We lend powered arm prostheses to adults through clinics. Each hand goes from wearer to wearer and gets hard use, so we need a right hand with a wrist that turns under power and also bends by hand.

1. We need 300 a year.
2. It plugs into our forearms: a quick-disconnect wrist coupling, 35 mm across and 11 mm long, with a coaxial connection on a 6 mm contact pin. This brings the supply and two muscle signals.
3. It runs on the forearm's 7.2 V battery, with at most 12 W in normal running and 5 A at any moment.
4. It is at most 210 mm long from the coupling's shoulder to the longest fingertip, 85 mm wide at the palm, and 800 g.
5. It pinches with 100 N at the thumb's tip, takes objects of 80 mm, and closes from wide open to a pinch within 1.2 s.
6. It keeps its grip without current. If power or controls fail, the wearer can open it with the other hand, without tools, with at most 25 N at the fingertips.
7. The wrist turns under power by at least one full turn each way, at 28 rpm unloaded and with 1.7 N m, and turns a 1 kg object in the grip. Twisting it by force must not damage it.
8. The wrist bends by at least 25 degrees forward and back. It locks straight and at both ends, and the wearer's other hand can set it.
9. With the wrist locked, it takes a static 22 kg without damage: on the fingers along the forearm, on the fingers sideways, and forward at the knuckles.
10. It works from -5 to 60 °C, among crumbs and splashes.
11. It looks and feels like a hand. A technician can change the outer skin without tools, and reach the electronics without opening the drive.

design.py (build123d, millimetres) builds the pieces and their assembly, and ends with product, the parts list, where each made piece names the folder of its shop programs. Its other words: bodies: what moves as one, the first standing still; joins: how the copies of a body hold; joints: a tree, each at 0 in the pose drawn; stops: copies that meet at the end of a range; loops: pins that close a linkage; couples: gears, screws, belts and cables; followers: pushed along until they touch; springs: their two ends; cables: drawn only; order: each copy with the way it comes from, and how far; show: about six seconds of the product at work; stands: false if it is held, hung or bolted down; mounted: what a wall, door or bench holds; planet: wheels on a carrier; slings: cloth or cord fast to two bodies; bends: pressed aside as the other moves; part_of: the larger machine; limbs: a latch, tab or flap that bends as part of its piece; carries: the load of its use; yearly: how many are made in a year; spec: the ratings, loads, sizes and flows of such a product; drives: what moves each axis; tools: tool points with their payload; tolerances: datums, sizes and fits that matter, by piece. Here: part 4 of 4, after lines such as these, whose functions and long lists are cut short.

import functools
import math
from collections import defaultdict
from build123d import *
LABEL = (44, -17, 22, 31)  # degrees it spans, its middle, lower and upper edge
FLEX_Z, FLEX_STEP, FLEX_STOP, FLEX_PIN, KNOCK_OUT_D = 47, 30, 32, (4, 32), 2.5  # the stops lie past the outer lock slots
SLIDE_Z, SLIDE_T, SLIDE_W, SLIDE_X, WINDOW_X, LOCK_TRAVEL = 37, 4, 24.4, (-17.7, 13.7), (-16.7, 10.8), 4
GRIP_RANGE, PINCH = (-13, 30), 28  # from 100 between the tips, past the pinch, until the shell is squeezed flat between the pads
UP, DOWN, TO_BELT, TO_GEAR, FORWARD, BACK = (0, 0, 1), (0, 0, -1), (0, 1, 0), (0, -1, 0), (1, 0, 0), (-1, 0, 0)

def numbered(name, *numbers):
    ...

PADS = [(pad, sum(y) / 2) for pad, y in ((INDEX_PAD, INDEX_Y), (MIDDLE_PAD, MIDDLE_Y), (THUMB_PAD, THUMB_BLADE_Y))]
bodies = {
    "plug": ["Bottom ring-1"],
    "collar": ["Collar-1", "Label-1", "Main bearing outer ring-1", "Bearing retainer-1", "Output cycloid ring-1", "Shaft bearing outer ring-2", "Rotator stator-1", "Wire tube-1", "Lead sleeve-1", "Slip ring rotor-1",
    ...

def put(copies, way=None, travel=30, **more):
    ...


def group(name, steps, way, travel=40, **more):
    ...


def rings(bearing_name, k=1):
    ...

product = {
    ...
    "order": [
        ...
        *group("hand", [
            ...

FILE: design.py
            *group("drum", [put("Drum-1"), put(rings("Drum bearing"), TO_GEAR), *group("sun", [put("Back lock hub-1"), put("Sun gear-1", TO_GEAR)], TO_BELT), put("Back lock spring-1", TO_BELT),
                            *group("carrier", [put("Roller carrier-1"), put(numbered("Roller pin", 3), TO_BELT)], TO_BELT), put("Roller washer-1", TO_BELT), put("Friction ring-1", TO_BELT),
                            *(put(copy, TO_BELT) for copy in numbered("Roller", 3)), put("Gear washer-1", TO_GEAR), put("Ring gear-1", TO_GEAR)], TO_BELT),
            put("Pinion shaft-1", TO_BELT),
            *group("digits", [put("Finger pivot-1"), put("Middle finger-1", TO_GEAR), put("Tie pin-1", TO_BELT), put("Tie screw-1", TO_GEAR), put("Sector-1", TO_BELT), put("Link-1", TO_BELT),
                              put("Finger hub-1", TO_BELT), put(numbered("Sector pin", 2), TO_BELT),
                              *group("thumb", [put("Thumb-1"), put("Bush-5", TO_GEAR), put("Bush-6", TO_BELT)], FORWARD), put("Link pin-1", TO_BELT)], TO_BELT),
            put("Release spring-1", TO_BELT), put("Release pin-1", BACK), put("Release clip-1", TO_BELT), put("Release lever-1", TO_BELT),
            *group("belt side", [put("Belt side chassis-1"), put(numbered("Bush", 3, 4), TO_GEAR)], TO_BELT), put(numbered("Chassis screw", 3), TO_GEAR),
            put("Index finger-1", TO_BELT), put(["Tie screw-2", "Pivot screw-1"], TO_BELT),
            put("Switch rod-1", FORWARD, 45), put("Switch button-1", BACK), put("Switch button-2", FORWARD), put(["Switch-1", "Switch plunger-1"], TO_GEAR),
            put("Detent ball-2", TO_GEAR), put("Detent spring-2", TO_GEAR), put("Detent screw-2", TO_GEAR),
            put("Motor plate-1", TO_BELT), put(numbered("Motor plate screw", 2), TO_BELT), put(["Grip motor-1", "Grip motor shaft-1"], TO_GEAR, 45), put(numbered("Motor screw", 2), TO_BELT), put("Pulley-1", TO_BELT), put("Belt-1", TO_BELT),
            *group("input", [put("Input bracket-1"), put(numbered("Bracket dowel", 2), TO_GEAR), put(rings("End bearing"), TO_GEAR), *group("input shaft", [put("Input shaft-1"), put("Pulley-2", TO_GEAR)], TO_GEAR)], TO_BELT),
            put(numbered("Bracket screw", 2), TO_BELT), put("Large gear-1", TO_GEAR), put("Gear clip-1", UP, 8),
            *group("cap", [put("Bearing cap-1"), put("Cap bush-1", TO_BELT)], TO_GEAR), put(numbered("Small screw", 3), TO_GEAR),
            *group("rocker", [put("Rocker-1"), put("Upper plate-1", UP), put(numbered("Plate screw", 4), UP)], DOWN), put(numbered("Plate screw", 5, 6, 7, 8), DOWN),
            put(numbered("Standoff", 2), TO_GEAR), put("Gear guard-1", TO_GEAR), put(numbered("Standoff", 3, 4), TO_GEAR), put("Controller board-1", TO_GEAR), put(numbered("Board spacer", 2), TO_GEAR),
            put("Belt cover-1", TO_BELT), put(numbered("Small screw", 4, 5), TO_BELT), put("Finger wire-1", TO_GEAR), put("Wire screw-1", BACK),
            *(put(f"Fingertip pad-{k + 1}", (math.cos(math.radians(p[2])), 0, math.sin(math.radians(p[2])))) for k, (p, _) in enumerate(PADS)),
            put(numbered("Pad pin", 1, 3), TO_BELT), put("Pad pin-2", TO_GEAR, 8),
        ], UP, aside={copy: [LOCK_TRAVEL, 0, 0] for copy in bodies["shuttle"]}),
        put("Flexion pin-1", TO_BELT, 40), put("Cable grommet-1", TO_GEAR), put("Gear cover-1", TO_GEAR), put(numbered("Gear cover screw", 2), TO_GEAR),
        put("Hand shell-1", UP, 170), put("Label-1", (math.cos(math.radians(LABEL[1])), math.sin(math.radians(LABEL[1])), 0), 10),
    ],
    "show": [
        {"move": {"grip": GRIP_RANGE[0], "flexion": 0}, "seconds": 0.4}, {"move": {"grip": PINCH, "flexion": 0}, "seconds": 1}, {"move": {"rotation": 150}, "seconds": 1.1},
        {"move": {"unlock": LOCK_TRAVEL}, "seconds": 0.3}, {"move": {"flexion": FLEX_STEP}, "seconds": 0.7}, {"move": {"unlock": 0}, "seconds": 0.3},
        {"move": {"rotation": 0}, "seconds": 1.1}, {"move": {"grip": 0, "flexion": FLEX_STEP}, "seconds": 0.8}, {"move": {"unlock": LOCK_TRAVEL}, "seconds": 0.3}, {"move": {"flexion": -FLEX_STEP}, "seconds": 0.9},
        {"move": {"unlock": 0}, "seconds": 0.3}, {"move": {"unlock": LOCK_TRAVEL}, "seconds": 0.3}, {"move": {"flexion": 0}, "seconds": 0.5}, {"move": {"unlock": 0}, "seconds": 0.3},
    ],
    "stands": False,
    "mounted": ["Plug body-1", "Plug cage-1"],
    "part_of": "myoelectric arm prosthesis",
}
